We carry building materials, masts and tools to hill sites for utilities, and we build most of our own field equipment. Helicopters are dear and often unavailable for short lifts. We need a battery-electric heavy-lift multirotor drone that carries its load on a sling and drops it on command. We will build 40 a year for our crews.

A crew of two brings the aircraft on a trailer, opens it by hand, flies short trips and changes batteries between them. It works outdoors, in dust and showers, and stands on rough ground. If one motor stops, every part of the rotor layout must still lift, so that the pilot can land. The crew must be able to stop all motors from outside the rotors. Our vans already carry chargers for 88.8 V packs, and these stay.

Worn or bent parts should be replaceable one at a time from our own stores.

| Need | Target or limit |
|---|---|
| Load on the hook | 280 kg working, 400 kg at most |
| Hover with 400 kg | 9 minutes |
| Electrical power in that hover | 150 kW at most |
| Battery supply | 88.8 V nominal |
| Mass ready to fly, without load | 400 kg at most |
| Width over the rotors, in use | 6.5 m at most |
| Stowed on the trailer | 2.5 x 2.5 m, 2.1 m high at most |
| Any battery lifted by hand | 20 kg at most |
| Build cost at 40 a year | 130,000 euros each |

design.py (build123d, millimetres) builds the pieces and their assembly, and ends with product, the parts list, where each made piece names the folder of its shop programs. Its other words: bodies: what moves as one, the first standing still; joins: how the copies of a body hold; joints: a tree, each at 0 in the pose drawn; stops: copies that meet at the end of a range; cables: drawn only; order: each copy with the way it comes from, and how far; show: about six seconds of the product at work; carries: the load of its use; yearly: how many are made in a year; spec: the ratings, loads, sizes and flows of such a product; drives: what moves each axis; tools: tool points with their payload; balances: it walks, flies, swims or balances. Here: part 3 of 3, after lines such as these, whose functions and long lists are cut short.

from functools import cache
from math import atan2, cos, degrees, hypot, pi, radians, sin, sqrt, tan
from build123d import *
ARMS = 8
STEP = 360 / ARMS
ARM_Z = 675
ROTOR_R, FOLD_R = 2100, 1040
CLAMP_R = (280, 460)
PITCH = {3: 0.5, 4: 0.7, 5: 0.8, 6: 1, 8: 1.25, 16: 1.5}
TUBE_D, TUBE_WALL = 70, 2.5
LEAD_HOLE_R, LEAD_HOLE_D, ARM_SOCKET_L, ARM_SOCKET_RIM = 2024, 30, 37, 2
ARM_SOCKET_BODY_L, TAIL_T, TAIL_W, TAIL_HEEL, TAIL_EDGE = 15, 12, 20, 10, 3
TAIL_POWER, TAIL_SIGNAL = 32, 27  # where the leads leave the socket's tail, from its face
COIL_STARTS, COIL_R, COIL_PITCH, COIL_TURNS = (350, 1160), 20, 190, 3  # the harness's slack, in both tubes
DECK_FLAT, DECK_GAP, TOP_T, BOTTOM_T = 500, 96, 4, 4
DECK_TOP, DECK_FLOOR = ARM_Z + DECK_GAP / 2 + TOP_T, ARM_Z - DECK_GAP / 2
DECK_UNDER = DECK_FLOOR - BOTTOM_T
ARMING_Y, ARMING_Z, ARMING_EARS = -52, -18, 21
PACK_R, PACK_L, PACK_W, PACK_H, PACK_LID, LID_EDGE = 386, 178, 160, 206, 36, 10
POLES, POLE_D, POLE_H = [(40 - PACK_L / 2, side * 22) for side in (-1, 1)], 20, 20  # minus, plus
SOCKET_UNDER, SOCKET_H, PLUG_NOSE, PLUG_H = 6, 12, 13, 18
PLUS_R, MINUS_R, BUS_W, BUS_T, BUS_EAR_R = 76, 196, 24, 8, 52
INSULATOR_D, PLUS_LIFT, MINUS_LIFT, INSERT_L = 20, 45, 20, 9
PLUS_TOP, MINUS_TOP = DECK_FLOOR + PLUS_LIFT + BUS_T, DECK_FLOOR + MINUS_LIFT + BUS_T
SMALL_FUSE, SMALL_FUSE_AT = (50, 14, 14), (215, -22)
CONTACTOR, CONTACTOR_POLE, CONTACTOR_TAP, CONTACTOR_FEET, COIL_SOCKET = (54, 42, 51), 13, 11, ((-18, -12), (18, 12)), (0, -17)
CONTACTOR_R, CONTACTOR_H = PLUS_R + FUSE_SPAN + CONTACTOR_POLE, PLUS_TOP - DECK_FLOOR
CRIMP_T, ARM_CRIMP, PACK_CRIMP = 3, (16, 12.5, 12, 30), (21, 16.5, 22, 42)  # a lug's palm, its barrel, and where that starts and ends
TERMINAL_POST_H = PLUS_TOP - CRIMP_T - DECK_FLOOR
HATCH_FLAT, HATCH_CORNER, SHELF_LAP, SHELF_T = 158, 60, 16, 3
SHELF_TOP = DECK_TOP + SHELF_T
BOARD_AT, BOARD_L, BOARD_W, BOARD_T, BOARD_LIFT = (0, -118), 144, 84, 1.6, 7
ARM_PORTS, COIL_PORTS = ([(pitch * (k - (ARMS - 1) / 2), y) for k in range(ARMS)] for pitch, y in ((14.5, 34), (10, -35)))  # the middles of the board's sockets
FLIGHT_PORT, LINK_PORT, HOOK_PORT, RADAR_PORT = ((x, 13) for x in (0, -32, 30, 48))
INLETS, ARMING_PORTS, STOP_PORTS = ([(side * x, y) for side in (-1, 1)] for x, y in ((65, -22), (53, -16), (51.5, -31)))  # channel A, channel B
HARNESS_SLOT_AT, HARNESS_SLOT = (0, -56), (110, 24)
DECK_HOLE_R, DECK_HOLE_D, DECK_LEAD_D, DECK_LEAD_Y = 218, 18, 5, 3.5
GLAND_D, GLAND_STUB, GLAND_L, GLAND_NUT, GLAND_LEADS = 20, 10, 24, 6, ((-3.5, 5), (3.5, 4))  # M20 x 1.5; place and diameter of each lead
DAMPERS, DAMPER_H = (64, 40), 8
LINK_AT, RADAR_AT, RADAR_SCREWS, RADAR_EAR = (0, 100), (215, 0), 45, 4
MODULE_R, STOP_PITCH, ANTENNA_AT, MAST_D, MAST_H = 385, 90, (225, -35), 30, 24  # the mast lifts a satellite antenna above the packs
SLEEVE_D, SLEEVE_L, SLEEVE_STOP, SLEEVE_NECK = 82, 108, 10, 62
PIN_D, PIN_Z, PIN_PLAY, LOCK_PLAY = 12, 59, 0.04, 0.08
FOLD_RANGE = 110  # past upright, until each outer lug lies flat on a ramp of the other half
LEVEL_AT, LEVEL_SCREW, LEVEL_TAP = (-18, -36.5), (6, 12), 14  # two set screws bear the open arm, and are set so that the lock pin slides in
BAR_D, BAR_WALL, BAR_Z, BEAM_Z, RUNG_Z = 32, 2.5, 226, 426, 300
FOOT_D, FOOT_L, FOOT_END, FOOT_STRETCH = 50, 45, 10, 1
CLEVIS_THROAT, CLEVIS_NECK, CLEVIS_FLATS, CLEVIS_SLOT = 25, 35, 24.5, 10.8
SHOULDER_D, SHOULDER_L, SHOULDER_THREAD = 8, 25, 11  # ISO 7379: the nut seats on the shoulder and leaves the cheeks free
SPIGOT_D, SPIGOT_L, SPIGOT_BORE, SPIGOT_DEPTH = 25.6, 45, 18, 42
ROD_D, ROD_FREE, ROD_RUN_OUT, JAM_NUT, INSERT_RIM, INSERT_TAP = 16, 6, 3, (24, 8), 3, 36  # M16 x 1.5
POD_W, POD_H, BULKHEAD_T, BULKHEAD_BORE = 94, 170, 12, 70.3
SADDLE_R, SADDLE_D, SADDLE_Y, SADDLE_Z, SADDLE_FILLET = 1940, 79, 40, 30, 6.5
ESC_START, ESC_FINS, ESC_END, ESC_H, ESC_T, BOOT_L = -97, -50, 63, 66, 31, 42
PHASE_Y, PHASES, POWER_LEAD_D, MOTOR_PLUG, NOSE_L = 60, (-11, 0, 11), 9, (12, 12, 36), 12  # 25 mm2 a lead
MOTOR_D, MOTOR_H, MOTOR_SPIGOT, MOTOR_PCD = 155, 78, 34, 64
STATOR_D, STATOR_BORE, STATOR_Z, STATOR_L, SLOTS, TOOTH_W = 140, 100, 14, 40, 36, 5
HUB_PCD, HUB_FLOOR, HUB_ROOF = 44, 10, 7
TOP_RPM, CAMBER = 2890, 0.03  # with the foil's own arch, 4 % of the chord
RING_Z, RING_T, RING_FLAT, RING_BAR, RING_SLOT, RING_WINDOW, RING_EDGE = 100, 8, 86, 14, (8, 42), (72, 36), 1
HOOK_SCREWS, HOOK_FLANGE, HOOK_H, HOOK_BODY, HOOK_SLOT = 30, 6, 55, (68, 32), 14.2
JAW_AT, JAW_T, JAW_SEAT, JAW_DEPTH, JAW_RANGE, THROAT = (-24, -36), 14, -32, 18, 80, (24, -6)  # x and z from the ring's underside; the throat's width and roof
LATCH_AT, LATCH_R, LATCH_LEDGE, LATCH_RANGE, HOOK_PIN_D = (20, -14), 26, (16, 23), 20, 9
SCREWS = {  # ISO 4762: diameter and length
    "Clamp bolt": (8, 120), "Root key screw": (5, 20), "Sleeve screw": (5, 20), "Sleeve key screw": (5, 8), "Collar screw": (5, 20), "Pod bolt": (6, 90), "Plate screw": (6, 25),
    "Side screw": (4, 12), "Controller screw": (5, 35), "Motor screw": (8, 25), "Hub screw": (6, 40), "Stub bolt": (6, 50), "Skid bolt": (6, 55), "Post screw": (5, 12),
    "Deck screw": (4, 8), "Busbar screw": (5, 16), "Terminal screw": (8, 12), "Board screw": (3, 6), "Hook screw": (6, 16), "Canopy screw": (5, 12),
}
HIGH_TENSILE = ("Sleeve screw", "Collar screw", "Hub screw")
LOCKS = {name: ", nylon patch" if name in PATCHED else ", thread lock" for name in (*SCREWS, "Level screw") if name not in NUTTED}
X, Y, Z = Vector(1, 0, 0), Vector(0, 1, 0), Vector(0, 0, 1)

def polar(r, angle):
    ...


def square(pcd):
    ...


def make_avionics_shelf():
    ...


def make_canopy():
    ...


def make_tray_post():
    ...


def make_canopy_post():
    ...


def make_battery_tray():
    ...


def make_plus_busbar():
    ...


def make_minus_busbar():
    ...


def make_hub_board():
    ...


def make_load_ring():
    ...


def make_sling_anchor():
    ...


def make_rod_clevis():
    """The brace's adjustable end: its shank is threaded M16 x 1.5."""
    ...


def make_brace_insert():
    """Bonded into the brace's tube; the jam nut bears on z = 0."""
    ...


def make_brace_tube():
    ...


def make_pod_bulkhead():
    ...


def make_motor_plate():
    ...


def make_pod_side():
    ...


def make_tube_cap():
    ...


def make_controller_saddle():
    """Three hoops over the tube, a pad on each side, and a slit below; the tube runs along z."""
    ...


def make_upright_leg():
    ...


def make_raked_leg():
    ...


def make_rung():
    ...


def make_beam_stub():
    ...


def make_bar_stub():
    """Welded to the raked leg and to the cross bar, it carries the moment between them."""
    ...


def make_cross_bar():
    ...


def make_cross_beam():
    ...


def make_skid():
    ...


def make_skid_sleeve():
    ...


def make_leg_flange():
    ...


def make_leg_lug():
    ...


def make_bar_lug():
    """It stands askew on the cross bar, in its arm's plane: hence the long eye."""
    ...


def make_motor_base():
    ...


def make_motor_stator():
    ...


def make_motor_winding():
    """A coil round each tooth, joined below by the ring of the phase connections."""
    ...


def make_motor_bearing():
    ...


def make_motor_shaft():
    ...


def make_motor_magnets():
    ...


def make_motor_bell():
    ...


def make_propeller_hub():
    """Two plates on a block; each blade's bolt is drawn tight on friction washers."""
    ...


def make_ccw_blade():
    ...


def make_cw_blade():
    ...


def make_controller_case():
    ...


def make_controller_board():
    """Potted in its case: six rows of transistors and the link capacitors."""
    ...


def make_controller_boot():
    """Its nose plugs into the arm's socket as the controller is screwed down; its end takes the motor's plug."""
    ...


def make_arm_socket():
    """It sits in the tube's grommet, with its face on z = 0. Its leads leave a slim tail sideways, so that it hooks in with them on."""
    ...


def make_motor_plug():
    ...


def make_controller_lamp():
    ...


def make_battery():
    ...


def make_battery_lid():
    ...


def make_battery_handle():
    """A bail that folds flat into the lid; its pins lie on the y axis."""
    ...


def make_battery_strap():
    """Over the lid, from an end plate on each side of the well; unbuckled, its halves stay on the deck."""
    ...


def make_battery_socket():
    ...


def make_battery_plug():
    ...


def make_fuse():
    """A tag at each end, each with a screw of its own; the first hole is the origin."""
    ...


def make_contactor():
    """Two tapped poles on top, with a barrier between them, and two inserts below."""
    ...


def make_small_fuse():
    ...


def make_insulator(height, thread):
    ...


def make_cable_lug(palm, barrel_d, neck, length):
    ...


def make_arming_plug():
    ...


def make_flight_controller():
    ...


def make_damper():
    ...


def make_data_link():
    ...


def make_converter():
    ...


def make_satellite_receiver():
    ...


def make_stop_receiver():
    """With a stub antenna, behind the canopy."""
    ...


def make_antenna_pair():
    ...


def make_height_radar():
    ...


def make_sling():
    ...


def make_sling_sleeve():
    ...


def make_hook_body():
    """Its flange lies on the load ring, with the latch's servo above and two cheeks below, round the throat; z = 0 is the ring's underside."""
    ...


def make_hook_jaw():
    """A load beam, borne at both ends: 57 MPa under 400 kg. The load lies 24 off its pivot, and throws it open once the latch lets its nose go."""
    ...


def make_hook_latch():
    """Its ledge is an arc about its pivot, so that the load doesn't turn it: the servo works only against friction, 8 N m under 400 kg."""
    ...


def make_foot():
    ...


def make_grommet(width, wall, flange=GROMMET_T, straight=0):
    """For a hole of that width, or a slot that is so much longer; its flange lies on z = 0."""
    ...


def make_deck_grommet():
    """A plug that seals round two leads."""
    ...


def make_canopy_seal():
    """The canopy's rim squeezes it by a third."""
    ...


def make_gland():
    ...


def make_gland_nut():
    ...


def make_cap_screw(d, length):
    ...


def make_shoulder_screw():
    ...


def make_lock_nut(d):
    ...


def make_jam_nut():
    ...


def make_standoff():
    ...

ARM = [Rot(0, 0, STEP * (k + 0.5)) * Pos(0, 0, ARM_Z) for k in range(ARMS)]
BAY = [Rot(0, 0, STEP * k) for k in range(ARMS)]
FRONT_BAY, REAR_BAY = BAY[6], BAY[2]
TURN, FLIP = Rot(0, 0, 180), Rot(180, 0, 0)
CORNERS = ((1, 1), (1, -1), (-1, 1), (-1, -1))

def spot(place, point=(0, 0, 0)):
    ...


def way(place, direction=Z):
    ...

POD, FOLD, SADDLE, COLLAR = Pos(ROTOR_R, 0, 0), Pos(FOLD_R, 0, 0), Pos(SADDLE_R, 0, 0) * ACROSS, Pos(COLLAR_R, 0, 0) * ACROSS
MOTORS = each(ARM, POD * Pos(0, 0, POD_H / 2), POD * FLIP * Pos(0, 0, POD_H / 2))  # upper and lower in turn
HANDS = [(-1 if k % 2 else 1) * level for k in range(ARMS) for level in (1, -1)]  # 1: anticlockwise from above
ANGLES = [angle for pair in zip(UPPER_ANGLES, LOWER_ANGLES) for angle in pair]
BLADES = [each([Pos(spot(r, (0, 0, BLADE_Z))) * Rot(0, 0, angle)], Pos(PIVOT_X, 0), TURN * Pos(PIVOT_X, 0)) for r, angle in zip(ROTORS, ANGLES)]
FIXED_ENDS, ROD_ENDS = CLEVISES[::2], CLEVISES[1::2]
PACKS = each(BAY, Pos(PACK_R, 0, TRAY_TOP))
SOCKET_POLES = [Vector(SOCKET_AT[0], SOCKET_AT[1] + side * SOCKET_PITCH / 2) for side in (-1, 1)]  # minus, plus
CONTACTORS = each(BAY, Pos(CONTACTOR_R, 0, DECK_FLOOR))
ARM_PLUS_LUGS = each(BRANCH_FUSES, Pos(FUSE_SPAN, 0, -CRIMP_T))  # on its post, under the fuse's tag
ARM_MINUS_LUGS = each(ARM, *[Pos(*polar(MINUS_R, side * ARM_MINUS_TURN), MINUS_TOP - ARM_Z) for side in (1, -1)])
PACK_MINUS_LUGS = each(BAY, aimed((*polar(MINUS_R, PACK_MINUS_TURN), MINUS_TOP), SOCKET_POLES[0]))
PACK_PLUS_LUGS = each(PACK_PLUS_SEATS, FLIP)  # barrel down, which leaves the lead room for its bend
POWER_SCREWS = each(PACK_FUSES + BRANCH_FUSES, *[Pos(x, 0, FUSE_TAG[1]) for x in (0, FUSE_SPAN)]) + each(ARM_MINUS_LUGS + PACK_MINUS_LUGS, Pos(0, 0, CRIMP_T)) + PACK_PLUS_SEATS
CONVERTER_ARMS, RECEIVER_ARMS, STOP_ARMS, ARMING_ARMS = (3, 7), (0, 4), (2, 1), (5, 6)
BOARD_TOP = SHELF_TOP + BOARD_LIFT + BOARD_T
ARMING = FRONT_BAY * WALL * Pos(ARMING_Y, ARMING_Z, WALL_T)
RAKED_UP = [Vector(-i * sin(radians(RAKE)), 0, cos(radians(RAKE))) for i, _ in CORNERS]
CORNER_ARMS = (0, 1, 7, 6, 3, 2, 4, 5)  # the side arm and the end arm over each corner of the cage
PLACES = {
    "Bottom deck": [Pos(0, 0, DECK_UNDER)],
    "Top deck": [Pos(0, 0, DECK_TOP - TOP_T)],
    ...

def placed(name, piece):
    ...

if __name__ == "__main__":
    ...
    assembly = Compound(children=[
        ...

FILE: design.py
        *placed("Rod clevis", make_rod_clevis()),  # Rod clevis
        *placed("Jam nut", make_jam_nut()),  # Jam nut
        *placed("Brace insert", make_brace_insert()),  # Brace insert
        *placed("Brace tube", make_brace_tube()),  # Brace tube
        *placed("Brace bolt", make_shoulder_screw()),  # Brace bolt
        *placed("Brace nut", make_lock_nut(6)),  # Brace nut
        *placed("Pod bulkhead", make_pod_bulkhead()),  # Pod bulkhead
        *placed("Pod bolt", make_cap_screw(*SCREWS["Pod bolt"])),  # Pod bolt, thread lock
        *placed("Motor plate", make_motor_plate()),  # Motor plate
        *placed("Plate screw", make_cap_screw(*SCREWS["Plate screw"])),  # Plate screw, thread lock
        *placed("Pod side", make_pod_side()),  # Pod side
        *placed("Side screw", make_cap_screw(*SCREWS["Side screw"])),  # Side screw, thread lock
        *placed("Tube cap", make_tube_cap()),  # Tube cap
        *placed("Controller saddle", make_controller_saddle()),  # Controller saddle
        *placed("Controller case", make_controller_case()),  # Controller case
        *placed("Controller board", make_controller_board()),  # Controller board
        *placed("Controller boot", make_controller_boot()),  # Controller boot
        *placed("Controller lamp", make_controller_lamp()),  # Controller lamp
        *placed("Controller screw", make_cap_screw(*SCREWS["Controller screw"])),  # Controller screw, thread lock
        *placed("Arm socket", make_arm_socket()),  # Arm socket
        *placed("Motor plug", make_motor_plug()),  # Motor plug
        *placed("Motor base", make_motor_base()),  # Motor base
        *placed("Motor stator", make_motor_stator()),  # Motor stator
        *placed("Motor winding", make_motor_winding()),  # Motor winding
        *placed("Motor bearing", make_motor_bearing()),  # Motor bearing
        *placed("Motor shaft", make_motor_shaft()),  # Motor shaft
        *placed("Motor bell", make_motor_bell()),  # Motor bell
        *placed("Motor magnets", make_motor_magnets()),  # Motor magnets
        *placed("Motor screw", make_cap_screw(*SCREWS["Motor screw"])),  # Motor screw, thread lock
        *placed("CCW propeller hub", make_propeller_hub()),  # CCW propeller hub
        *placed("CW propeller hub", make_propeller_hub()),  # CW propeller hub
        *placed("CCW propeller blade", make_ccw_blade()),  # CCW propeller blade
        *placed("CW propeller blade", make_cw_blade()),  # CW propeller blade
        *placed("Hub screw", make_cap_screw(*SCREWS["Hub screw"])),  # Hub screw, thread lock
        *placed("Skid", make_skid()),  # Skid
        *placed("Foot", make_foot()),  # Foot
        *placed("Skid sleeve", make_skid_sleeve()),  # Skid sleeve
        *placed("Upright leg", make_upright_leg()),  # Upright leg
        *placed("Raked leg", make_raked_leg()),  # Raked leg
        *placed("Rung", make_rung()),  # Rung
        *placed("Beam stub", make_beam_stub()),  # Beam stub
        *placed("Bar stub", make_bar_stub()),  # Bar stub
        *placed("Leg flange", make_leg_flange()),  # Leg flange
        *placed("Leg lug", make_leg_lug()),  # Leg lug
        *placed("Bar lug", make_bar_lug()),  # Bar lug
        *placed("Cross bar", make_cross_bar()),  # Cross bar
        *placed("Cross beam", make_cross_beam()),  # Cross beam
        *placed("Stub bolt", make_cap_screw(*SCREWS["Stub bolt"])),  # Stub bolt
        *placed("Skid bolt", make_cap_screw(*SCREWS["Skid bolt"])),  # Skid bolt
        *placed("Cage nut", make_lock_nut(6)),  # Cage nut
        *placed("Tray post", make_tray_post()),  # Tray post
        *placed("Canopy post", make_canopy_post()),  # Canopy post
        *placed("Post screw", make_cap_screw(*SCREWS["Post screw"])),  # Post screw, thread lock
        *placed("Battery tray", make_battery_tray()),  # Battery tray
        *placed("Battery", make_battery()),  # Battery
        *placed("Battery lid", make_battery_lid()),  # Battery lid
        *placed("Battery handle", make_battery_handle()),  # Battery handle
        *placed("Battery strap", make_battery_strap()),  # Battery strap
        *placed("Battery socket", make_battery_socket()),  # Battery socket
        *placed("Battery plug", make_battery_plug()),  # Battery plug
        *placed("Deck screw", make_cap_screw(*SCREWS["Deck screw"])),  # Deck screw, nylon patch
        *placed("High insulator", make_insulator(PLUS_LIFT, 5)),  # High insulator
        *placed("Low insulator", make_insulator(MINUS_LIFT, 5)),  # Low insulator
        *placed("Plus busbar", make_plus_busbar()),  # Plus busbar
        *placed("Minus busbar", make_minus_busbar()),  # Minus busbar
        *placed("Busbar screw", make_cap_screw(*SCREWS["Busbar screw"])),  # Busbar screw, thread lock
        *placed("Terminal post", make_insulator(TERMINAL_POST_H, 8)),  # Terminal post
        *placed("Contactor", make_contactor()),  # Contactor
        *placed("Fuse", make_fuse()),  # Fuse
        *placed("Branch fuse", make_fuse()),  # Branch fuse
        *placed("Cable lug", make_cable_lug(*ARM_CRIMP)),  # Cable lug
        *placed("Pack lug", make_cable_lug(*PACK_CRIMP)),  # Pack lug
        *placed("Terminal screw", make_cap_screw(*SCREWS["Terminal screw"])),  # Terminal screw, thread lock
        *placed("Converter fuse", make_small_fuse()),  # Converter fuse
        *placed("Avionics shelf", make_avionics_shelf()),  # Avionics shelf
        *placed("Canopy", make_canopy()),  # Canopy
        *placed("Canopy seal", make_canopy_seal()),  # Canopy seal
        *placed("Canopy screw", make_cap_screw(*SCREWS["Canopy screw"])),  # Canopy screw, nylon patch
        *placed("Standoff", make_standoff()),  # Standoff
        *placed("Hub board", make_hub_board()),  # Hub board
        *placed("Board screw", make_cap_screw(*SCREWS["Board screw"])),  # Board screw, thread lock
        *placed("Arming plug", make_arming_plug()),  # Arming plug
        *placed("Damper", make_damper()),  # Damper
        *placed("Flight controller", make_flight_controller()),  # Flight controller
        *placed("Data link", make_data_link()),  # Data link
        *placed("Converter", make_converter()),  # Converter
        *placed("Satellite receiver", make_satellite_receiver()),  # Satellite receiver
        *placed("Stop receiver", make_stop_receiver()),  # Stop receiver
        *placed("Antenna pair", make_antenna_pair()),  # Antenna pair
        *placed("Height radar", make_height_radar()),  # Height radar
        *placed("Deck grommet", make_deck_grommet()),  # Deck grommet
        *placed("Slot grommet", make_grommet(HARNESS_SLOT[1], SHELF_T + 1, straight=HARNESS_SLOT[0] - HARNESS_SLOT[1])),  # Slot grommet
        *placed("Cable gland", make_gland()),  # Cable gland
        *placed("Gland nut", make_gland_nut()),  # Gland nut
        *placed("Arm grommet", make_grommet(LEAD_HOLE_D, 2 * TUBE_WALL + 2, SADDLE_Y - TUBE_D / 2 - ARM_SOCKET_RIM)),  # Arm grommet
        *placed("Root grommet", make_grommet(TUBE_D - 2 * TUBE_WALL, 8)),  # Root grommet
        *placed("Sling anchor", make_sling_anchor()),  # Sling anchor
        *placed("Sling", make_sling()),  # Sling
        *placed("Sling sleeve", make_sling_sleeve()),  # Sling sleeve
        *placed("Load ring", make_load_ring()),  # Load ring
        *placed("Hook body", make_hook_body()),  # Hook body
        *placed("Hook jaw", make_hook_jaw()),  # Hook jaw
        *placed("Hook latch", make_hook_latch()),  # Hook latch
        *placed("Hook screw", make_cap_screw(*SCREWS["Hook screw"])),  # Hook screw, thread lock
    ])


# ======== The product
def made(name, material, finish, **more):
    return {name: {"folder": name.lower().replace(" ", "_"), "material": material, "finish": finish, **more}}


def bought(name, unit, finish, material, grams, holes=(), **more):
    """holes: the unit's tapped holes as (diameter, from, to)."""
    threads = [{"male": False, "d": d, "pitch": PITCH[d], "from": a, "to": b} for d, a, b in holes]
    return {name: {"bought": unit, "finish": finish, "material": material, "grams": grams, **({"threads": threads} if threads else {}), **more}}


def one(name, n=0):
    return f"{name}{LOCKS.get(name, '')}-{n + 1}"


def nos(name, *numbers):
    """Copies by their numbers, counted from 0; all of them if none is given."""
    return [one(name, n) for n in numbers or range(len(PLACES[name]))]


def share(name, k, among=ARMS):
    """The copies that belong to arm, bay or rotor k."""
    count = len(PLACES[name]) // among
    return nos(name, *range(k * count, (k + 1) * count))


def piece_of(copy):
    return copy.rpartition("-")[0].partition(",")[0]


def place_of(copy):
    return PLACES[piece_of(copy)][int(copy.rpartition("-")[2]) - 1]


def listed(vector):
    return [round(v, 6) for v in vector]


HARD, SOFT, STEEL = "aluminium 7075-T6", "aluminium 6061-T6", "structural steel S355"
CARBON, POWDER = "#34373b paint", "#2a2b2d paint"
GRAPHITE, BLACK, GREY = "#34373b anodised aluminium", "#24262a anodised aluminium", "#8d8f92 anodised aluminium"
MOTOR = f"brushless outrunner motor 14040, 36 slots, 42 poles, 96 V, KV 50, 18 kW peak, 65 N m peak, {TOP_RPM} rpm, sensorless"
CONTROLLER = "speed controller 24S 100 V 250 A, field-oriented, isolated DShot input with telemetry, potted, with navigation lamp and latching motor plug"
PACK = "lithium battery pack 24S 88.8 V 35 Ah 3108 Wh, 500 A peak, with protection board (BMS), thermistor and folding handle"
PROPELLER = {1: "CCW propeller", -1: "CW propeller"}
SLING = "polyester webbing sling 36 wide, 500 kg, with sewn eyes and wear sleeve"
RELEASE = "electric cargo release hook 1 t, 12 V 3 A, with load beam of 17-4 PH and its return spring, latch, servo 25 N m, position sensor and load cell"
CONNECTOR = "battery connector 150 V 500 A for 70 mm2, keyed, latching, touch-proof, sealed, with snap-in contacts"
FUSE = "bolt-down fuse 150 V DC {} A, breaks 20 kA, two tags M8"
FINE_THREAD = {"d": ROD_D, "pitch": PITCH[ROD_D]}

PIECES = {}

for piece in (
    made("Top deck", HARD, "#4a5056 paint"), *[made(name, HARD, CARBON) for name in ("Bottom deck", "Side wall", "Battery tray", "Brace tube")],
    *[made(name, HARD, GRAPHITE) for name in ("Root tube", "Outer tube")], *[made(name, SOFT, BLACK) for name in ("Cross beam", "Sling anchor", "Avionics shelf")],
    *[made(name, HARD, BLACK) for name in ("Root clamp", "Fold sleeve", "Brace collar", "Clevis", "Skid")],
    made("Rod clevis", HARD, BLACK, threads=[{"male": True, **FINE_THREAD, "from": [0, 0, -CLEVIS_NECK - ROD_RUN_OUT], "to": [0, 0, -CLEVIS_NECK - SPIGOT_L]}]),
    made("Brace insert", HARD, BLACK, threads=[{"male": False, **FINE_THREAD, "from": [0, 0, 0], "to": [0, 0, -INSERT_TAP]}]),
    made("Neck bush", "acetal (POM)", "black plastic"), made("Bay panel", "PC-ABS V0", "black plastic"),
    *[made(name, HARD, GREY) for name in ("Pod bulkhead", "Motor plate", "Pod side")],
    *[made(name, STEEL, POWDER) for name in ("Skid sleeve", "Upright leg", "Raked leg", "Rung", "Beam stub", "Bar stub", "Leg flange", "Leg lug", "Bar lug", "Cross bar")],
    *[made(name, SOFT, "aluminium") for name in ("Controller saddle", "Tray post", "Canopy post")],
    made("Hinge pin", "stainless steel 420", "stainless steel"), made("Load ring", "stainless steel 304", "stainless steel"),
    made("Plus busbar", "copper", "tin"), made("Minus busbar", "copper", "tin"),
    made("Tube cap", "ASA", "#e4e4e6 plastic"), made("Canopy", "ASA", "#5d6c6e plastic"), made("Hub board", "FR4", "green plastic"),
    bought("Motor base", MOTOR, "aluminium", "aluminium", 480, [(8, [*p, 0], [*p, 16]) for p in square(MOTOR_PCD)]),
    bought("Motor stator", MOTOR, "steel", "steel", 1300),
    bought("Motor winding", MOTOR, "copper", "copper", 620),
    bought("Motor bearing", MOTOR, "steel", "steel", 80),
    bought("Motor shaft", MOTOR, "steel", "steel", 210),
    bought("Motor magnets", MOTOR, "steel", "steel", 740),
    bought("Motor bell", MOTOR, "#d2d3d6 paint", "aluminium", 320, [(6, [*p, MOTOR_H], [*p, MOTOR_H - 12]) for p in square(HUB_PCD)]),
    *[bought(f"{name} {part}", f"folding carbon {name} 58 x 24 in, with friction washers", finish, material, grams)
      for name in PROPELLER.values() for part, finish, material, grams in (("hub", "aluminium", "aluminium", 330), ("blade", "#77797e paint", "carbon fibre", 330))],
    bought("Controller case", CONTROLLER, "#b4bab8 paint", "aluminium", 520),
    bought("Controller board", CONTROLLER, "green plastic", "FR4", 130),
    bought("Controller boot", CONTROLLER, "black plastic", "PA6", 70),
    bought("Controller lamp", CONTROLLER, "#3df0a0 plastic", "PC", 12),
    bought("Motor plug", CONTROLLER, "black plastic", "PA6-GF30 V0", 35),
    bought("Arm socket", "sealed socket 150 V 250 A with four signal pins, keyed, right-angle, with snap-in contacts", "black plastic", "PA6-GF30 V0", 40),
    bought("Battery", PACK, "#2e3136 plastic", "PC", 14200),
    bought("Battery lid", PACK, "#c9ccce plastic", "PC", 800),
    bought("Battery handle", PACK, "#c9ccce plastic", "PA6-GF30", 40),
    bought("Battery strap", "two-part webbing strap 25 wide with cam buckle and end plates", "black fabric", "fabric", 45),
    bought("Well guard", "plastic edge trim for 4 mm sheet, cut to length", "black plastic", "PVC", 9),
    bought("Battery socket", CONNECTOR, "black plastic", "PA6-GF30 V0", 90),
    bought("Battery plug", CONNECTOR, "black plastic", "PA6-GF30 V0", 110),
    bought("Fuse", FUSE.format(500), "#d8d2c0 plastic", "ceramic", 55),
    bought("Branch fuse", FUSE.format(250), "#d8d2c0 plastic", "ceramic", 50),
    bought("Contactor", "sealed DC contactor 120 V 500 A, normally open, coil 12 V 6 W, with pre-charge", "black plastic", "PBT-GF30 V0", 340,
           [(8, [side * CONTACTOR_POLE, 0, CONTACTOR_H], [side * CONTACTOR_POLE, 0, CONTACTOR_H - CONTACTOR_TAP]) for side in (-1, 1)] + [(5, [*p, 0], [*p, INSERT_L]) for p in CONTACTOR_FEET]),
    bought("Converter fuse", "in-line fuse holder with fuse 125 V DC 3 A", "black plastic", "PA6 V0", 12),
    bought("Cable lug", "crimp cable lug M8 for 25 mm2, tinned, with heat-shrink sleeve", "tin", "copper", 12),
    bought("Pack lug", "crimp cable lug M8 for 70 mm2, tinned, with heat-shrink sleeve", "tin", "copper", 32),
    *[bought(name, f"standoff insulator {INSULATOR_D} x {height}, M{d} inserts, 600 V", "#a8322a plastic", "bakelite", round(0.7 * height), [(d, [0, 0, 0], [0, 0, INSERT_L]), (d, [0, 0, height], [0, 0, height - INSERT_L])])
      for name, height, d in (("High insulator", PLUS_LIFT, 5), ("Low insulator", MINUS_LIFT, 5), ("Terminal post", TERMINAL_POST_H, 8))],
    bought("Arming plug", "arming switch: sealed four-pole panel socket with its latching loop plug, 12 V 10 A (motor stop)", "#e8d426 plastic", "PA6", 25),
    bought("Stop receiver", "radio emergency stop receiver 868 MHz, 12 V 1 W, sealed, with a latching contact of 10 A", "black plastic", "ASA", 70),
    bought("Canopy seal", "self-adhesive EPDM foam strip 6 x 3", "black rubber", "foam", 4),
    bought("Damper", "self-adhesive rubber damper 18 x 8, Shore A 50", "black rubber", "rubber", 3),
    bought("Flight controller", "flight controller for 16 motors, 12 V 5 W, three IMUs, barometer, 16 DShot outputs, two switch inputs, CAN", "#2b2f36 plastic", "PC-ABS", 130),
    bought("Data link", "radio data and video link, 12 V 12 W, with fan", "black plastic", "PC-ABS", 180),
    bought("Converter", "DC-DC converter 60-120 V to 12 V 10 A, potted, fused", "#2f4a48 paint", "aluminium", 320),
    bought("Satellite receiver", "RTK GNSS receiver on a foot, for heading from a pair, 5 V, CAN", "#dcdee0 plastic", "ASA", 90),
    bought("Antenna pair", "two whip antennas 1.4 GHz on a foot", "black plastic", "ASA", 60),
    bought("Height radar", "radar altimeter 24 GHz, 12 V 2 W, CAN", "black plastic", "ASA", 95),
    bought("Sling", SLING, "#d6d2cc fabric", "fabric", 110),
    bought("Sling sleeve", SLING, "#d8283c fabric", "fabric", 30),
    bought("Hook body", RELEASE, "aluminium", "aluminium", 700, [(6, [i * HOOK_SCREWS, j * HOOK_SCREWS, RING_T], [i * HOOK_SCREWS, j * HOOK_SCREWS, RING_T + 10]) for i, j in CORNERS]),
    bought("Hook jaw", RELEASE, "stainless steel", "stainless steel", 100),
    bought("Hook latch", RELEASE, "stainless steel", "stainless steel", 50),
    bought("Lock pin", "ball lock pin 12 x 50, stainless", "blackened steel", "stainless steel", 75),
    bought("Foot", "rubber EPDM tube ferrule 40", "black rubber", "rubber EPDM", 48),
    *[bought(f"{name} grommet", f"rubber EPDM grommet for a hole of {size}", "black rubber", "rubber EPDM", grams)
      for name, size, grams in (("Deck", f"{DECK_HOLE_D}, sealing round two leads", 2), ("Slot", "{} x {}".format(*HARNESS_SLOT), 5), ("Arm", LEAD_HOLE_D, 3), ("Root", round(TUBE_D - 2 * TUBE_WALL), 7))],
    bought("Cable gland", "cable gland M20 x 1.5 with two-hole insert", "black plastic", "PA6", 10, threads=[{"male": True, "d": GLAND_D, "pitch": 1.5, "from": [0, 0, 0], "to": [0, 0, -GLAND_STUB]}]),
    bought("Gland nut", "lock nut M20 x 1.5 for a cable gland", "black plastic", "PA6", 2, threads=[{"male": False, "d": GLAND_D, "pitch": 1.5, "from": [0, 0, 0], "to": [0, 0, GLAND_NUT]}]),
    bought("Brace bolt", "shoulder screw ISO 7379 8 x 25, M6, class 12.9, zinc flake", "zinc steel", "steel", 17, threads=[{"male": True, "d": 6, "pitch": 1, "from": [0, 0, -SHOULDER_L], "to": [0, 0, -SHOULDER_L - SHOULDER_THREAD]}]),
    {"Hinge nut": {"bought": "ISO7040 M8"}, "Brace nut": {"bought": "ISO7040 M6"}, "Cage nut": {"bought": "ISO7040 M6"}},
    {"Jam nut": {"bought": f"ISO4035 M{ROD_D}x{PITCH[ROD_D]}", "finish": "blackened steel"}, "Level screw" + LOCKS["Level screw"]: {"bought": "ISO4026 M{}x{}".format(*LEVEL_SCREW), "finish": "stainless steel"}},
    {"Hinge washer": {"bought": "ISO7089 M8"}, "Clamp washer": {"bought": "ISO7089 M8", "finish": "stainless steel"}, "Standoff": {"bought": "STANDOFF M3x10"}},
    {name + LOCKS.get(name, ""): {"bought": f"ISO4762 M{d}x{length}", "finish": "zinc steel" if name in HIGH_TENSILE else "stainless steel"} for name, (d, length) in SCREWS.items()},
):
    PIECES.update(piece)

ROTOR_NAMES = [f"{level} rotor {k + 1}" for k in range(ARMS) for level in ("upper", "lower")]


def propeller(n):
    """The hub and the two blades of rotor n."""
    name, count = PROPELLER[HANDS[n]], HANDS[:n].count(HANDS[n])
    return [one(f"{name} hub", count), *nos(f"{name} blade", 2 * count, 2 * count + 1)]


STATOR_PARTS, ROTOR_PARTS = ("Motor base", "Motor stator", "Motor winding", "Motor bearing"), ("Motor shaft", "Motor bell", "Motor magnets")
CONTROLLER_PARTS = ("Controller case", "Controller board", "Controller boot", "Controller lamp")
ARM_PARTS = ("Outer tube", "Pod bulkhead", "Pod bolt", "Motor plate", "Plate screw", "Pod side", "Side screw", "Tube cap", "Arm grommet", "Controller saddle", "Controller screw", "Motor screw",
             "Arm socket", "Motor plug", *CONTROLLER_PARTS, *STATOR_PARTS)
SLEEVE_PARTS = ("Fold sleeve", "Neck bush", "Sleeve key screw", "Sleeve screw", "Level screw")


def fold_half(k, outer):
    """Sleeve, bush and screws of arm k's inner or outer half."""
    return [copy for name in SLEEVE_PARTS for copy in share(name, 2 * k + outer, 2 * ARMS)]


BODIES, JOINTS, DRIVES, STOPS, JOINS = {"frame": ["Bottom deck-1"]}, [], [], [], []
for k in range(ARMS):
    arm, pin, fold = f"arm {k + 1}", f"lock pin {k + 1}", f"fold {k + 1}"
    inner, outer = share("Fold sleeve", k)
    BODIES[arm] = [copy for name in ARM_PARTS for copy in share(name, k)] + fold_half(k, True) + share("Collar screw", k)[2:]
    BODIES[pin] = share("Lock pin", k)
    JOINTS += [
        {"name": pin, "type": "slide", "on": "frame", "moves": pin, "at": listed(PLACES["Lock pin"][k].position), "axis": listed(way(ARM[k], Y)), "range": [0, 70], "comes_out": True},  # its balls keep it in
        {"name": fold, "type": "hinge", "on": "frame", "moves": arm, "at": listed(spot(ARM[k], (FOLD_R, 0, PIN_Z))), "axis": listed(way(ARM[k], -Y)), "range": [0, FOLD_RANGE], "after": {pin: 70}, "holds_by": [one("Lock pin", k), outer]},
    ]
    STOPS += [{"joint": fold, "at": 0, "between": [share("Level screw", k)[1], inner]}, {"joint": fold, "at": FOLD_RANGE, "between": [outer, inner]}]
    handle = f"handle {k + 1}"
    BODIES[handle] = share("Battery handle", k)
    JOINTS.append({"name": handle, "type": "hinge", "on": "frame", "moves": handle, "at": listed(PLACES["Battery handle"][k].position), "axis": listed(way(BAY[k], -Y)), "range": [0, 90], "holds_by": "hand"})
    root, tube_out = one("Root tube", k), one("Outer tube", k)
    JOINS += [[grip, root, "clamp"] for grip in (*share("Root clamp", k), one("Brace collar", k), inner)]
    JOINS += [[outer, tube_out, "clamp"], [one("Controller saddle", k), tube_out, "clamp"]]
    JOINS += [[piece, tube_out, "glue"] for piece in (*share("Pod bulkhead", k), one("Tube cap", k))]
    JOINS += [[copy, tube_out, "press"] for copy in share("Arm grommet", k)] + [[one("Root grommet", k), root, "press"], [one("Deck grommet", k), "Top deck-1", "press"]]
    JOINS += [[socket, grommet, "press"] for socket, grommet in zip(share("Arm socket", k), share("Arm grommet", k))]
    JOINS += [[copy, deck, "glue"] for copy, deck in (*zip(share("Well guard", k), ("Bottom deck-1", "Top deck-1")), (one("Bay panel", k), "Bottom deck-1"))]
    JOINS += [[one("Battery strap", k), one("Battery lid", k), "tie"]]  # buckled
for n, rotor in enumerate(ROTOR_NAMES):
    hub, *blades = propeller(n)
    BODIES[rotor] = [one(name, n) for name in ROTOR_PARTS] + [hub] + share("Hub screw", n, 2 * ARMS)
    JOINTS.append({"name": rotor, "type": "hinge", "on": f"arm {n // 2 + 1}", "moves": rotor, "at": listed(spot(MOTORS[n], (0, 0, STATOR_Z + STATOR_L / 2))), "axis": [0, 0, HANDS[n]]})
    DRIVES.append({"joint": rotor, "by": [one("Motor stator", n), one("Motor magnets", n)], "rated": 38, "peak": 65, "speed": TOP_RPM * 6})
    for letter, copy, place in zip("ab", blades, BLADES[n]):
        name = f"blade {n + 1}{letter}"
        BODIES[name] = [copy]
        JOINTS.append({"name": name, "type": "hinge", "on": rotor, "moves": name, "at": listed(place.position), "axis": [0, 0, 1], "range": [-90, 90], "holds_by": [hub, copy]})
BODIES["hook jaw"], BODIES["hook latch"] = ["Hook jaw-1"], ["Hook latch-1"]
JOINTS += [
    {"name": "latch", "type": "hinge", "on": "frame", "moves": "hook latch", "at": [LATCH_AT[0], 0, RING_Z + LATCH_AT[1]], "axis": [0, -1, 0], "range": [0, LATCH_RANGE]},
    {"name": "hook", "type": "hinge", "on": "frame", "moves": "hook jaw", "at": [JAW_AT[0], 0, RING_Z + JAW_AT[1]], "axis": [0, 1, 0], "range": [0, JAW_RANGE], "after": {"latch": LATCH_RANGE}, "holds_by": ["Hook latch-1", "Hook jaw-1"]},
]
DRIVES.append({"joint": "latch", "by": ["Hook body-1", "Hook latch-1"], "rated": 25, "peak": 37, "speed": 60})

JOINS += [[one(name, n), one("Brace tube", n), "glue"] for name in ("Clevis", "Brace insert") for n in range(2 * ARMS)]
for c in range(4):  # TIG, all round
    upright, raked = one("Upright leg", c), one("Raked leg", c)
    JOINS += [[upright, piece, "weld"] for piece in (one("Skid sleeve", 2 * c), one("Leg flange", 2 * c), one("Beam stub", c), one("Leg lug", c), one("Rung", c // 2))]
    JOINS += [[raked, piece, "weld"] for piece in (one("Skid sleeve", 2 * c + 1), one("Leg flange", 2 * c + 1), one("Bar stub", c))]
    JOINS += [[one("Bar lug", c), one("Cross bar", c // 2), "weld"], [one("Bar stub", c), one("Cross bar", c % 2), "weld"]]
    JOINS += [[one("Foot", c), one("Skid", c // 2), "press"]]
    JOINS += [[one("Damper", c), piece, "glue"] for piece in ("Avionics shelf-1", "Flight controller-1")]
TAPED = nos("Converter") + nos("Satellite receiver") + nos("Stop receiver") + nos("Antenna pair") + nos("Canopy seal")  # these, the data link and the small fuses stick on acrylic foam tape
JOINS += [[copy, "Top deck-1", "glue"] for copy in TAPED + nos("Converter fuse")] + [["Data link-1", "Avionics shelf-1", "glue"]]
JOINS += [[copy, "Avionics shelf-1", "press"] for copy in nos("Slot grommet") + nos("Standoff")]  # the standoffs are clinched


# ---- Order of assembly
def put(copies, direction, travel):
    return {"put": [copies] if isinstance(copies, str) else copies, "from": listed(direction), "travel": travel}


def driven(copies):
    """Screws, nuts and pins come along their own axes; those that are parallel go in one step."""
    steps = {}
    for copy in copies:
        length = SCREWS.get(piece_of(copy), (0, SHOULDER_L + SHOULDER_THREAD if piece_of(copy) == "Brace bolt" else 15))[1]
        steps.setdefault(tuple(round(v, 4) + 0 for v in way(place_of(copy))), []).append((copy, length + 5))
    return [put([copy for copy, _ in step], way(place_of(step[0][0])), max(travel for _, travel in step)) for step in steps.values()]


def group(name, first, *steps):
    return {"group": name, "steps": [{"put": [first] if isinstance(first, str) else first}, *steps]}


def side_frame(side):
    inward, corners = X * (2 * side - 1), (2 * side, 2 * side + 1)
    steps = [put(one("Upright leg", c), Y * CORNERS[c][1], 40) for c in corners]
    for c in corners:
        steps += [put(one("Skid sleeve", 2 * c), -Z, 40), put(one("Leg flange", 2 * c), Z, 20), put(one("Beam stub", c), inward, 30), put(one("Leg lug", c), way(ARM[CORNER_ARMS[2 * c]], X), 20)]
    return group(f"side frame {side + 1}", one("Rung", side), *steps)


def raked_leg(c):
    return group(f"raked leg {c + 1}", one("Raked leg", c), put(one("Skid sleeve", 2 * c + 1), -RAKED_UP[c], 40), put(one("Leg flange", 2 * c + 1), Z, 20), put(one("Bar stub", c), X * -CORNERS[c][0], 40))


def sleeve_on(k, outer):
    sleeve, bush, *screws = fold_half(k, outer)
    end = way(place_of(sleeve), X)
    return [put(bush, end, 20), put(sleeve, end, SLEEVE_L), *driven(screws)]


def outer_arm(k):
    return group(f"arm {k + 1}", one("Outer tube", k), *sleeve_on(k, True), put(one("Controller saddle", k), way(ARM[k], X), 250), *driven(share("Collar screw", k)[2:]))


def pod(k):
    """The box is screwed together before it goes on the tube, so that the motor plates set the bulkheads' gap and square."""
    out, side, (inner, outer) = way(ARM[k], X), way(ARM[k], Y), share("Pod bulkhead", k)
    steps = [put(f"@motor {n + 1}", out, 40) for n in (2 * k, 2 * k + 1)] + [put(outer, out, 40), *driven(share("Plate screw", k))]
    return group(f"pod {k + 1}", inner, *steps, *[put(copy, side * s, 20) for copy, s in zip(share("Pod side", k), (1, -1))], *driven(share("Side screw", k)))


def fit_out(k):
    """The outer arm is threaded over the harness and pinned, and its pod is bonded on plumb. The leads are fished out through the open side holes and snapped into their sockets."""
    out, side = way(ARM[k], X), way(ARM[k], Y)
    steps = [put(f"@arm {k + 1}", out, 40), put([one("Hinge pin", k), one("Lock pin", k)], side, 70), put(one("Hinge washer", k), -side, 20), put(one("Hinge nut", k), -side, 20)]
    steps += [put(f"@pod {k + 1}", out, 120), *driven(share("Pod bolt", k))]
    for n, s in ((2 * k, 1), (2 * k + 1, -1)):
        steps += [put(one("Arm grommet", n), side * s, 20), put(one("Arm socket", n), side * s, ARM_SOCKET_L + 5), put([one(name, n) for name in CONTROLLER_PARTS], side * s, 20)]
    return steps + driven(share("Controller screw", k)) + [put(share("Motor plug", k) + share("Tube cap", k), out, 20)]


def brace(n):
    fixed, rod = way(FIXED_ENDS[n]), way(ROD_ENDS[n])
    return [group(f"rod end {n + 1}", one("Rod clevis", n), put(one("Jam nut", n), -rod, SPIGOT_L)),
            group(f"brace {n + 1}", one("Brace tube", n), put(one("Clevis", n), fixed, SPIGOT_L + 5), put(one("Brace insert", n), rod, SPIGOT_L + 5), put(f"@rod end {n + 1}", rod, SPIGOT_L))]


ORDER = [side_frame(0), side_frame(1), *map(raked_leg, range(4))]
ORDER += [group(f"cross bar {j + 1}", one("Cross bar", j), *[put(one("Bar lug", n), X * (1 if place_of(one("Bar lug", n)).position.X > 0 else -1), 180) for n in (2 * j, 2 * j + 1)]) for j in (0, 1)]
ORDER += [step for n in range(2 * ARMS) for step in brace(n)]
ORDER += [group(f"motor {n + 1}", [copy for name in STATOR_PARTS + ROTOR_PARTS for copy in share(name, n, 2 * ARMS)], put(one("Motor plate", n), -way(MOTORS[n]), 20), *driven(share("Motor screw", n, 2 * ARMS))) for n in range(2 * ARMS)]
ORDER += [outer_arm(k) for k in range(ARMS)] + [pod(k) for k in range(ARMS)]
ORDER += [
    group("bottom deck", "Bottom deck-1", put(nos("Tray post"), -Z, 20), put(nos("Battery tray"), -Z, 20),
          put(nos("High insulator") + nos("Low insulator") + nos("Terminal post") + nos("Contactor") + nos("Well guard")[::2], Z, 20),
          put(["Plus busbar-1", "Minus busbar-1"], Z, 60), put(["Height radar-1", "Cable gland-1"], -Z, 20), put("Gland nut-1", Z, 20),
          *driven(nos("Post screw")[:-4] + nos("Busbar screw") + nos("Terminal screw")[len(POWER_SCREWS):] + nos("Deck screw")[-2:])),
    group("top deck", "Top deck-1", put(nos("Battery socket") + nos("Deck grommet") + nos("Well guard")[1::2] + TAPED, Z, 30), put(nos("Converter fuse"), -Z, 20), *driven(nos("Deck screw")[:2 * ARMS])),
    group("shelf", "Avionics shelf-1", put(nos("Standoff"), -Z, 20), put(nos("Canopy post") + nos("Damper") + ["Slot grommet-1", "Data link-1"], Z, 30), put(["Hub board-1", "Flight controller-1"], Z, 20),
          *driven(nos("Post screw")[-4:] + nos("Board screw")[:-2])),
    group("hook", "Load ring-1", put(["Hook body-1", "Hook jaw-1", "Hook latch-1"], Z, 80), *driven(nos("Hook screw"))),
    {"put": ["@side frame 1"]}, put(nos("Cross beam"), -X, 60), put("@side frame 2", -X, 60), put(nos("Skid"), Y, 900),
]
for j in (0, 1):
    ORDER += [group(f"end frame {j + 1}", f"@cross bar {j + 1}", put(f"@raked leg {j + 1}", X, 60), put(f"@raked leg {j + 3}", -X, 60)), put(f"@end frame {j + 1}", Y * CORNERS[j][1], 240)]
ORDER += driven(nos("Stub bolt") + nos("Skid bolt")) + driven(nos("Cage nut")) + [put(nos("Foot", j, j + 2), Y * CORNERS[j][1], FOOT_L) for j in (0, 1)]
# The root tubes lie in a levelling jig until the clamp bolts are tight.
ORDER += [put("@bottom deck", Z, 120), put(nos("Root clamp")[::2] + nos("Side wall"), Z, 20)]
ORDER += [put(one("Root tube", k), way(ARM[k], X), 300) for k in range(ARMS)] + driven(nos("Root grommet")) + [put(nos("Root clamp")[1::2], Z, 60), *driven(nos("Root key screw")), put(nos("Bay panel"), Z, DECK_GAP)]
# Each harness is pushed through its root tube, lugs first, and the power bay is wired while it is open from above.
ORDER += [put(nos("Cable lug") + nos("Pack lug"), Z, DECK_GAP), put(nos("Fuse") + nos("Branch fuse"), Z, DECK_GAP), *driven(nos("Terminal screw")[:len(POWER_SCREWS)])]
ORDER += [put("@top deck", Z, 40), put(nos("Clamp washer"), Z, 10), put(nos("Sling anchor"), -Z, 20), *driven(nos("Clamp bolt"))]
for k in range(ARMS):
    ORDER += [put(f"@brace {2 * k + 2}", way(ARM[k], X), 45), put(one("Brace collar", k), way(ARM[k], X), 150), *sleeve_on(k, False)]
# Each brace is set to length and pinned; only then are the jam nuts and the collars drawn tight.
ORDER += [put(f"@brace {2 * k + 1}", way(BAY[(k + 1) % ARMS], X), 60) for k in range(ARMS)]
ORDER += driven(nos("Brace bolt")) + driven(nos("Brace nut")) + driven([copy for k in range(ARMS) for copy in share("Collar screw", k)[:2]])
ORDER += [step for k in range(ARMS) for step in fit_out(k)]
ORDER += [put("@shelf", Z, 30), *driven(nos("Deck screw")[4 * ARMS:-2]), put("Arming plug-1", -Y, 20), put("Canopy-1", Z, 100), *driven(nos("Board screw")[-2:] + nos("Canopy screw"))]
ORDER += [put("@hook", -Y, 700), *[{"put": [one("Sling", k), one("Sling sleeve", k)], "in_place": "tied"} for k in range(ARMS)]]
for level, direction in enumerate((Z, -Z)):
    ORDER += [put([copy for n in range(level, 2 * ARMS, 2) for copy in propeller(n)], direction, 20)]
ORDER += driven(nos("Hub screw")) + [put(nos("Battery") + nos("Battery lid") + nos("Battery handle"), Z, 220), put(nos("Battery strap"), Z, 60), *driven(nos("Deck screw")[2 * ARMS:4 * ARMS])]
ORDER += [put(nos("Battery plug"), Z, 90)]

# Main rail, 88.8 V (75 to 100 V), 1,590 A in hover with 400 kg and 3,860 A at peak: eight packs, 199 A and 483 A each.
#   Each pack's 70 mm2 pair goes by a 500 A plug to the minus bar, and by a contactor and a 500 A fuse to the plus bar. With the contactors open, bars and arms are dead.
# Each of the 16 speed controllers, 99 A in hover and 241 A at peak: a 250 A fuse of its own at the plus bar, a 25 mm2 pair inside the arm, and a keyed socket under its boot.
#   Its throttle and telemetry have a twisted pair of their own from the flight controller, by a resistor on the hub board; the four cores of an arm are one lead.
#   An arm's five leads are laid up in a braided sleeve of 24, which is stiff enough to push. It lies in two open coils with 220 of slack, of which the fold takes 115.
# Each motor: three 25 mm2 phase leads and a keyed plug to its controller, which finds the rotor's angle from back-EMF and brakes it; no encoder, no brake.
# Two 12 V rails, A and B, 8 A at most, which nothing joins but diodes: each has its converter, fed by a 3 A fuse from a pack, ahead of its contactor.
#   Both feed the flight controller and the contactors' coils; A feeds the data link, B the hook's servo and the radar. Each lead has its own fuse on the hub board.
# Stop: each rail reaches the eight coils (0.5 A each, with fuse and diode) through a loop of its own: two poles of the yellow arming plug and the contacts of two stop receivers in series.
#   The flight controller reads both loops through the hub board, and cuts the throttles when both are open.
#   Either loop keeps the aircraft flying. Pulling the plug opens both, and so does the stop transmitter from outside the rotors; a lost radio link opens neither.
# CAN joins flight controller, hook and radar only, and is ended in the last two. The antennas hang on the data link.
# Heading comes from the two satellite receivers, 770 apart, which take 5 V and a second CAN from the flight controller; there is no compass.
RED, DARK = "#d0283a rubber", "black rubber"
DECK, UNDER_DECK = DECK_TOP - ARM_Z, DECK_GAP / 2 - 17  # from the arms' axis; the thin leads run under the deck, above the fuses
LAY = POWER_LEAD_D / 2  # the four power leads of an arm lie in a square
FRONT_ROW, MIDDLE_ROW, BACK_ROW = (HARNESS_SLOT_AT[1] + y for y in (-6, 0, 6))  # in the shelf's slot


def at(place, point, direction, body="frame"):
    return [body, listed(spot(place, point)), listed(way(place, Vector(direction).normalized()))]


def cable(d, finish, *points):
    return {"d": d, "finish": finish, "through": list(points)}


def along_arm(k, y, z):
    """A lead at y, z in the harness: a coil in the root tube, straight through the fold's bushes, and a coil in the outer tube."""
    points = []
    for start, body in zip(COIL_STARTS, ("frame", f"arm {k + 1}")):
        lead = ARM[k] * Pos(start, y, z)
        coil = [at(lead, (COIL_PITCH * n / 4, *polar(COIL_R, 90 * n)), (COIL_PITCH, *polar(2 * pi * COIL_R, 90 * n + 90)), body) for n in range(4 * COIL_TURNS + 1)]
        points += [at(lead, (-70, 0, 0), X, body), *coil, at(lead, (COIL_PITCH * COIL_TURNS + 70, 0, 0), X, body)]
    return points


def from_board(port, x, row):
    """Up from a plug on the hub board, over, and down through the slot in the shelf."""
    start, end = Vector(BOARD_AT) + Vector(*port, BOARD_TOP + 10), Vector(x, row, BOARD_TOP + 10)
    span = end - start
    return [at(Pos(), start, Z), at(Pos(), start + span / 2 + Z * min(span.length / 2, 30), span), at(Pos(), (x, row, DECK_TOP - 2), -Z)]


def under_deck(down, *onward):
    """From the slot, round a bend and across the power bay to the points that follow."""
    slot, goal = Vector(*down[-1][1][:2]), Vector(*onward[0][1][:2])
    heading = (goal - slot).normalized()
    return [*down, at(Pos(0, 0, ARM_Z + UNDER_DECK), slot + heading * 18, heading), *onward]


def through_deck(k, side):
    """Straight up through one hole of arm k's grommet."""
    return [at(ARM[k], (DECK_HOLE_R, side * DECK_LEAD_Y, z), Z) for z in (DECK - TOP_T - 2, DECK + 3)]


def up_through(k, side):
    return [at(ARM[k], (DECK_HOLE_R - 15, side * DECK_LEAD_Y, UNDER_DECK), X), *through_deck(k, side)]


def to_module(k, side, end, high):
    """From the grommet over the key screw to a unit on the deck."""
    return [at(ARM[k], (DECK_HOLE_R + 20, side * DECK_LEAD_Y, DECK + 22), X), at(ARM[k], (MODULE_R - end, side * DECK_LEAD_Y, DECK + high), X)]


def backward(points):
    return [[body, point, [-v for v in direction]] for body, point, direction in points[::-1]]


def barrel(lug, crimp, sense=1):
    return at(lug, (crimp[3], 0, crimp[1] / 2 + 0.5), X * sense)


CABLES = []
for k in range(ARMS):
    arm, bay, body = ARM[k], BAY[k], f"arm {k + 1}"
    socket_side = LEAD_HOLE_R - TAIL_T / 2 + 1
    for n, side in ((2 * k, 1), (2 * k + 1, -1)):
        for colour, lug, z in ((RED, ARM_PLUS_LUGS[n], LAY), (DARK, ARM_MINUS_LUGS[n], -LAY)):
            CABLES.append(cable(POWER_LEAD_D, colour, barrel(lug, ARM_CRIMP), *along_arm(k, side * LAY, z), at(arm, (socket_side, side * (SADDLE_Y - TAIL_POWER), z), X, body)))
        box_frame, plug_end = arm * POD * (Pos() if side > 0 else FLIP), SADDLE_R + ESC_END + BOOT_L + MOTOR_PLUG[0] - ROTOR_R
        for x in PHASES:
            CABLES.append(cable(POWER_LEAD_D, DARK, at(box_frame, (plug_end, PHASE_Y, -x), X, body), at(box_frame, (x, PHASE_Y, -plug_end), Z, body), at(box_frame, (x, PHASE_Y, POD_H / 2 + STATOR_Z - 6), Z, body)))
    signal = along_arm(k, 0, 2 * LAY + 0.5)  # where the sleeve ends, its two pairs part, one for each socket
    left, right = ([at(arm, (SADDLE_R, side * 15, 12), X, body), at(arm, (socket_side, side * (SADDLE_Y - TAIL_SIGNAL), 0), X, body)] for side in (1, -1))
    CABLES.append(cable(4, DARK, *under_deck(from_board(ARM_PORTS[k], 0.7 * ARM_PORTS[k][0], MIDDLE_ROW), at(arm, (MINUS_R - 30, 0, UNDER_DECK), X)), *signal, *left))
    CABLES.append(cable(4, DARK, signal[-1], *right))
    CABLES.append(cable(24, "black fabric", *along_arm(k, 0, 0)))
    for colour, pole, contact, lug in zip((DARK, RED), POLES, SOCKET_POLES, (PACK_MINUS_LUGS[k], PACK_PLUS_LUGS[k])):
        high = DECK_TOP + SOCKET_H + PLUG_H
        start, end = Vector(PACK_R + pole[0], pole[1], high), contact + Z * high
        CABLES.append(cable(15, colour, at(PACKS[k], (*pole, PACK_H + POLE_H), Z), at(bay, (start + end) / 2 + Z * (end - start).length / 2, end - start), at(bay, end, -Z)))
        CABLES.append(cable(15, colour, at(bay, contact + Z * (DECK_TOP - SOCKET_UNDER), -Z), barrel(lug, PACK_CRIMP, -1)))
    coil = CONTACTORS[k] * Pos(*COIL_SOCKET, CONTACTOR[2])
    CABLES.append(cable(3, DARK, *under_deck(from_board(COIL_PORTS[k], COIL_PORTS[k][0], FRONT_ROW), at(coil, (-20, 0, ARM_Z + UNDER_DECK - DECK_FLOOR - CONTACTOR[2]), X), at(coil, (0, 0, 0), -Z))))
for n, side in enumerate((-1, 1)):  # channel A on the left, channel B on the right
    k, fuse, half, high = CONVERTER_ARMS[n], PLACES["Converter fuse"][n], SMALL_FUSE[0] / 2, SMALL_FUSE[2] / 2
    bay = BAY[(k + 1) % ARMS]  # the ring terminals of the converter's two leads are left out
    CABLES.append(cable(DECK_LEAD_D, RED, at(bay, (CONTACTOR_R + CONTACTOR_POLE, -9, PLUS_TOP + CRIMP_T), Z), at(fuse, (-half, 0, high), X)))
    CABLES.append(cable(DECK_LEAD_D, RED, at(fuse, (half, 0, high), X), at(fuse, (half + 17, 18, high + 4), Y), at(ARM[k], (DECK_HOLE_R + 16, DECK_LEAD_Y + 4, UNDER_DECK), (-1, -0.4, 0)), *through_deck(k, 1), *to_module(k, 1, 42, 14)))
    CABLES.append(cable(DECK_LEAD_D, DARK, at(ARM[k], (MINUS_R, 0, MINUS_TOP - ARM_Z), Z), *through_deck(k, -1), *to_module(k, -1, 42, 14)))
    CABLES.append(cable(DECK_LEAD_D, RED, *under_deck(from_board(INLETS[n], side * 46, MIDDLE_ROW), *up_through(k - 1, 1)), at(BAY[k], (DECK_HOLE_R - 10, -50, DECK_TOP + 24), Y),
                        at(BAY[k], (DECK_HOLE_R - 10, 40, DECK_TOP + 24), Y), at(ARM[k], (CLAMP_R[0], -14, DECK + 24), X), at(ARM[k], (MODULE_R - 42, -14, DECK + 24), X)))
    k = STOP_ARMS[n]
    CABLES.append(cable(DECK_LEAD_D, DARK, *under_deck(from_board(STOP_PORTS[n], side * 42, FRONT_ROW), *up_through(k, -1)), *to_module(k, -1, 30, 12)))
    CABLES.append(cable(DECK_LEAD_D, DARK, *[at(ARM[k], (MODULE_R + x, 0, DECK + 12), X) for x in (30, STOP_PITCH - 30)]))  # on to the loop's second receiver
    k, beside = ARMING_ARMS[n], side * (PACK_W / 2 + 16)
    round_pack = [at(FRONT_BAY, (DECK_FLAT - 26, beside, DECK_TOP + 24), (1, -side * 0.6, -0.4))] + ([at(FRONT_BAY, (DECK_FLAT - 6, 30, DECK_TOP + 12), -Y)] if side > 0 else [])
    CABLES.append(cable(DECK_LEAD_D, (RED, DARK)[n], *under_deck(from_board(ARMING_PORTS[n], side * 41, BACK_ROW), *up_through(k, -1)), at(ARM[k], (DECK_HOLE_R + 22, -DECK_LEAD_Y, DECK + 28), (1, 0, 0.4)),
                        at(FRONT_BAY, (PACK_R - 40, beside, DECK_TOP + 44), X), *round_pack, at(FRONT_BAY, (DECK_FLAT + 5, ARMING_Y + side * 5, DECK_TOP - 8), -Z), at(ARMING, (side * 5, 15, 8), -Y)))
    k = RECEIVER_ARMS[1 - n]
    down = [at(Pos(), (side * 20, -31, SHELF_TOP + DAMPER_H + 12), -Y), at(Pos(), (side * 20, BACK_ROW, DECK_TOP - 2), -Z)]
    CABLES.append(cable(DECK_LEAD_D, DARK, *under_deck(down, *up_through(k, side)), *to_module(k, side, MAST_D / 2 - 1, 12)))
    k, foot = (ARMING_ARMS[0], STOP_ARMS[1])[n], PLACES["Antenna pair"][n]
    down = [at(Pos(), (side * 50, LINK_AT[1] - 22, SHELF_TOP + 14), X * side), at(Pos(), (side * 66, 40, SHELF_TOP + 16), -Y), at(Pos(), (side * 52, -28, SHELF_TOP + 20), (-side * 0.7, -1, 0)), at(Pos(), (side * 33, BACK_ROW, DECK_TOP - 2), -Z)]
    CABLES.append(cable(DECK_LEAD_D, DARK, *under_deck(down, *up_through(k, 1)), at(foot, (-side * 10, side * 22, 20), Y * -side)))
first, second = (up_through(k, side) + to_module(k, side, MAST_D / 2 - 1, 12) for k, side in zip(RECEIVER_ARMS, (-1, 1)))
hook_lead, radar_lead = ([at(Pos(), (x, 0, z), -Z) for z in (MINUS_TOP, DECK_UNDER - GLAND_L)] for x, _ in GLAND_LEADS)
CABLES += [
    cable(DECK_LEAD_D, DARK, *backward(first), *second),
    cable(8, DARK, *from_board(FLIGHT_PORT, 0, -15)[:1], at(Pos(), (0, -60, BOARD_TOP + 56), Y), at(Pos(), (0, -15, SHELF_TOP + DAMPER_H + 26), -Z)),
    cable(4, DARK, *from_board(LINK_PORT, -50, 0)[:2], at(Pos(), (-54, 0, SHELF_TOP + 40), Y), at(Pos(), (-36, LINK_AT[1] - 32, SHELF_TOP + 14), Y)),
    cable(5, DARK, *from_board(HOOK_PORT, 6, BACK_ROW), *hook_lead, at(Pos(), (0, 40, BEAM_Z), -Z), at(Pos(), (0, 0, RING_Z + RING_T + HOOK_H + 12), -Z)),
    cable(4, DARK, *from_board(RADAR_PORT, 13, BACK_ROW), *radar_lead, at(Pos(), (40, 0, DECK_UNDER - 2 * GLAND_L), X), at(Pos(), (RADAR_AT[0] - 35, 0, DECK_UNDER - 9), X)),
]


def spin(turns):
    return {rotor: 360 * turns for rotor in ROTOR_NAMES}


STOWED = {rotor: 360 * 6 + (HANDS[n] * (STEP * (n // 2 + 0.5) + 90 - ANGLES[n])) % 360 for n, rotor in enumerate(ROTOR_NAMES)}
FOLDED = {f"blade {n + 1}{letter}": angle for n in range(2 * ARMS) for letter, angle in (("a", 85), ("b", -85))}

product = {
    "name": "Heavy-lift cargo drone: coaxial octocopter, 8 arms, 16 rotors",
    "yearly": 40,
    "pieces": PIECES,
    "bodies": BODIES,
    "joins": JOINS,
    "joints": JOINTS,
    "stops": STOPS,
    "drives": DRIVES,
    "tools": [{"on": "Hook jaw-1", "at": [0, 0, RING_Z + JAW_SEAT], "payload_kg": 400}],
    "carries": [{"on": ["Hook jaw-1"], "newtons": 3920}],
    "balances": True,
    "cables": CABLES,
    "order": ORDER,
    "show": [
        {"move": spin(4), "seconds": 2, "steady": True},
        {"move": {**spin(5), "latch": LATCH_RANGE}, "seconds": 0.5, "steady": True},
        {"move": {**spin(6), "hook": JAW_RANGE}, "seconds": 0.5, "steady": True},
        {"move": {**STOWED, "hook": 0}, "seconds": 1},
        {"move": {**FOLDED, "latch": 0, **{f"lock pin {k + 1}": 70 for k in range(ARMS)}}, "seconds": 1},
        {"move": {f"fold {k + 1}": FOLD_RANGE for k in range(ARMS)}, "seconds": 1.5},
    ],
    "spec": {"grams": 350000, "volts": 88.8, "watts": 150000, "run_hours": 0.15, "use": "outdoor"},
}
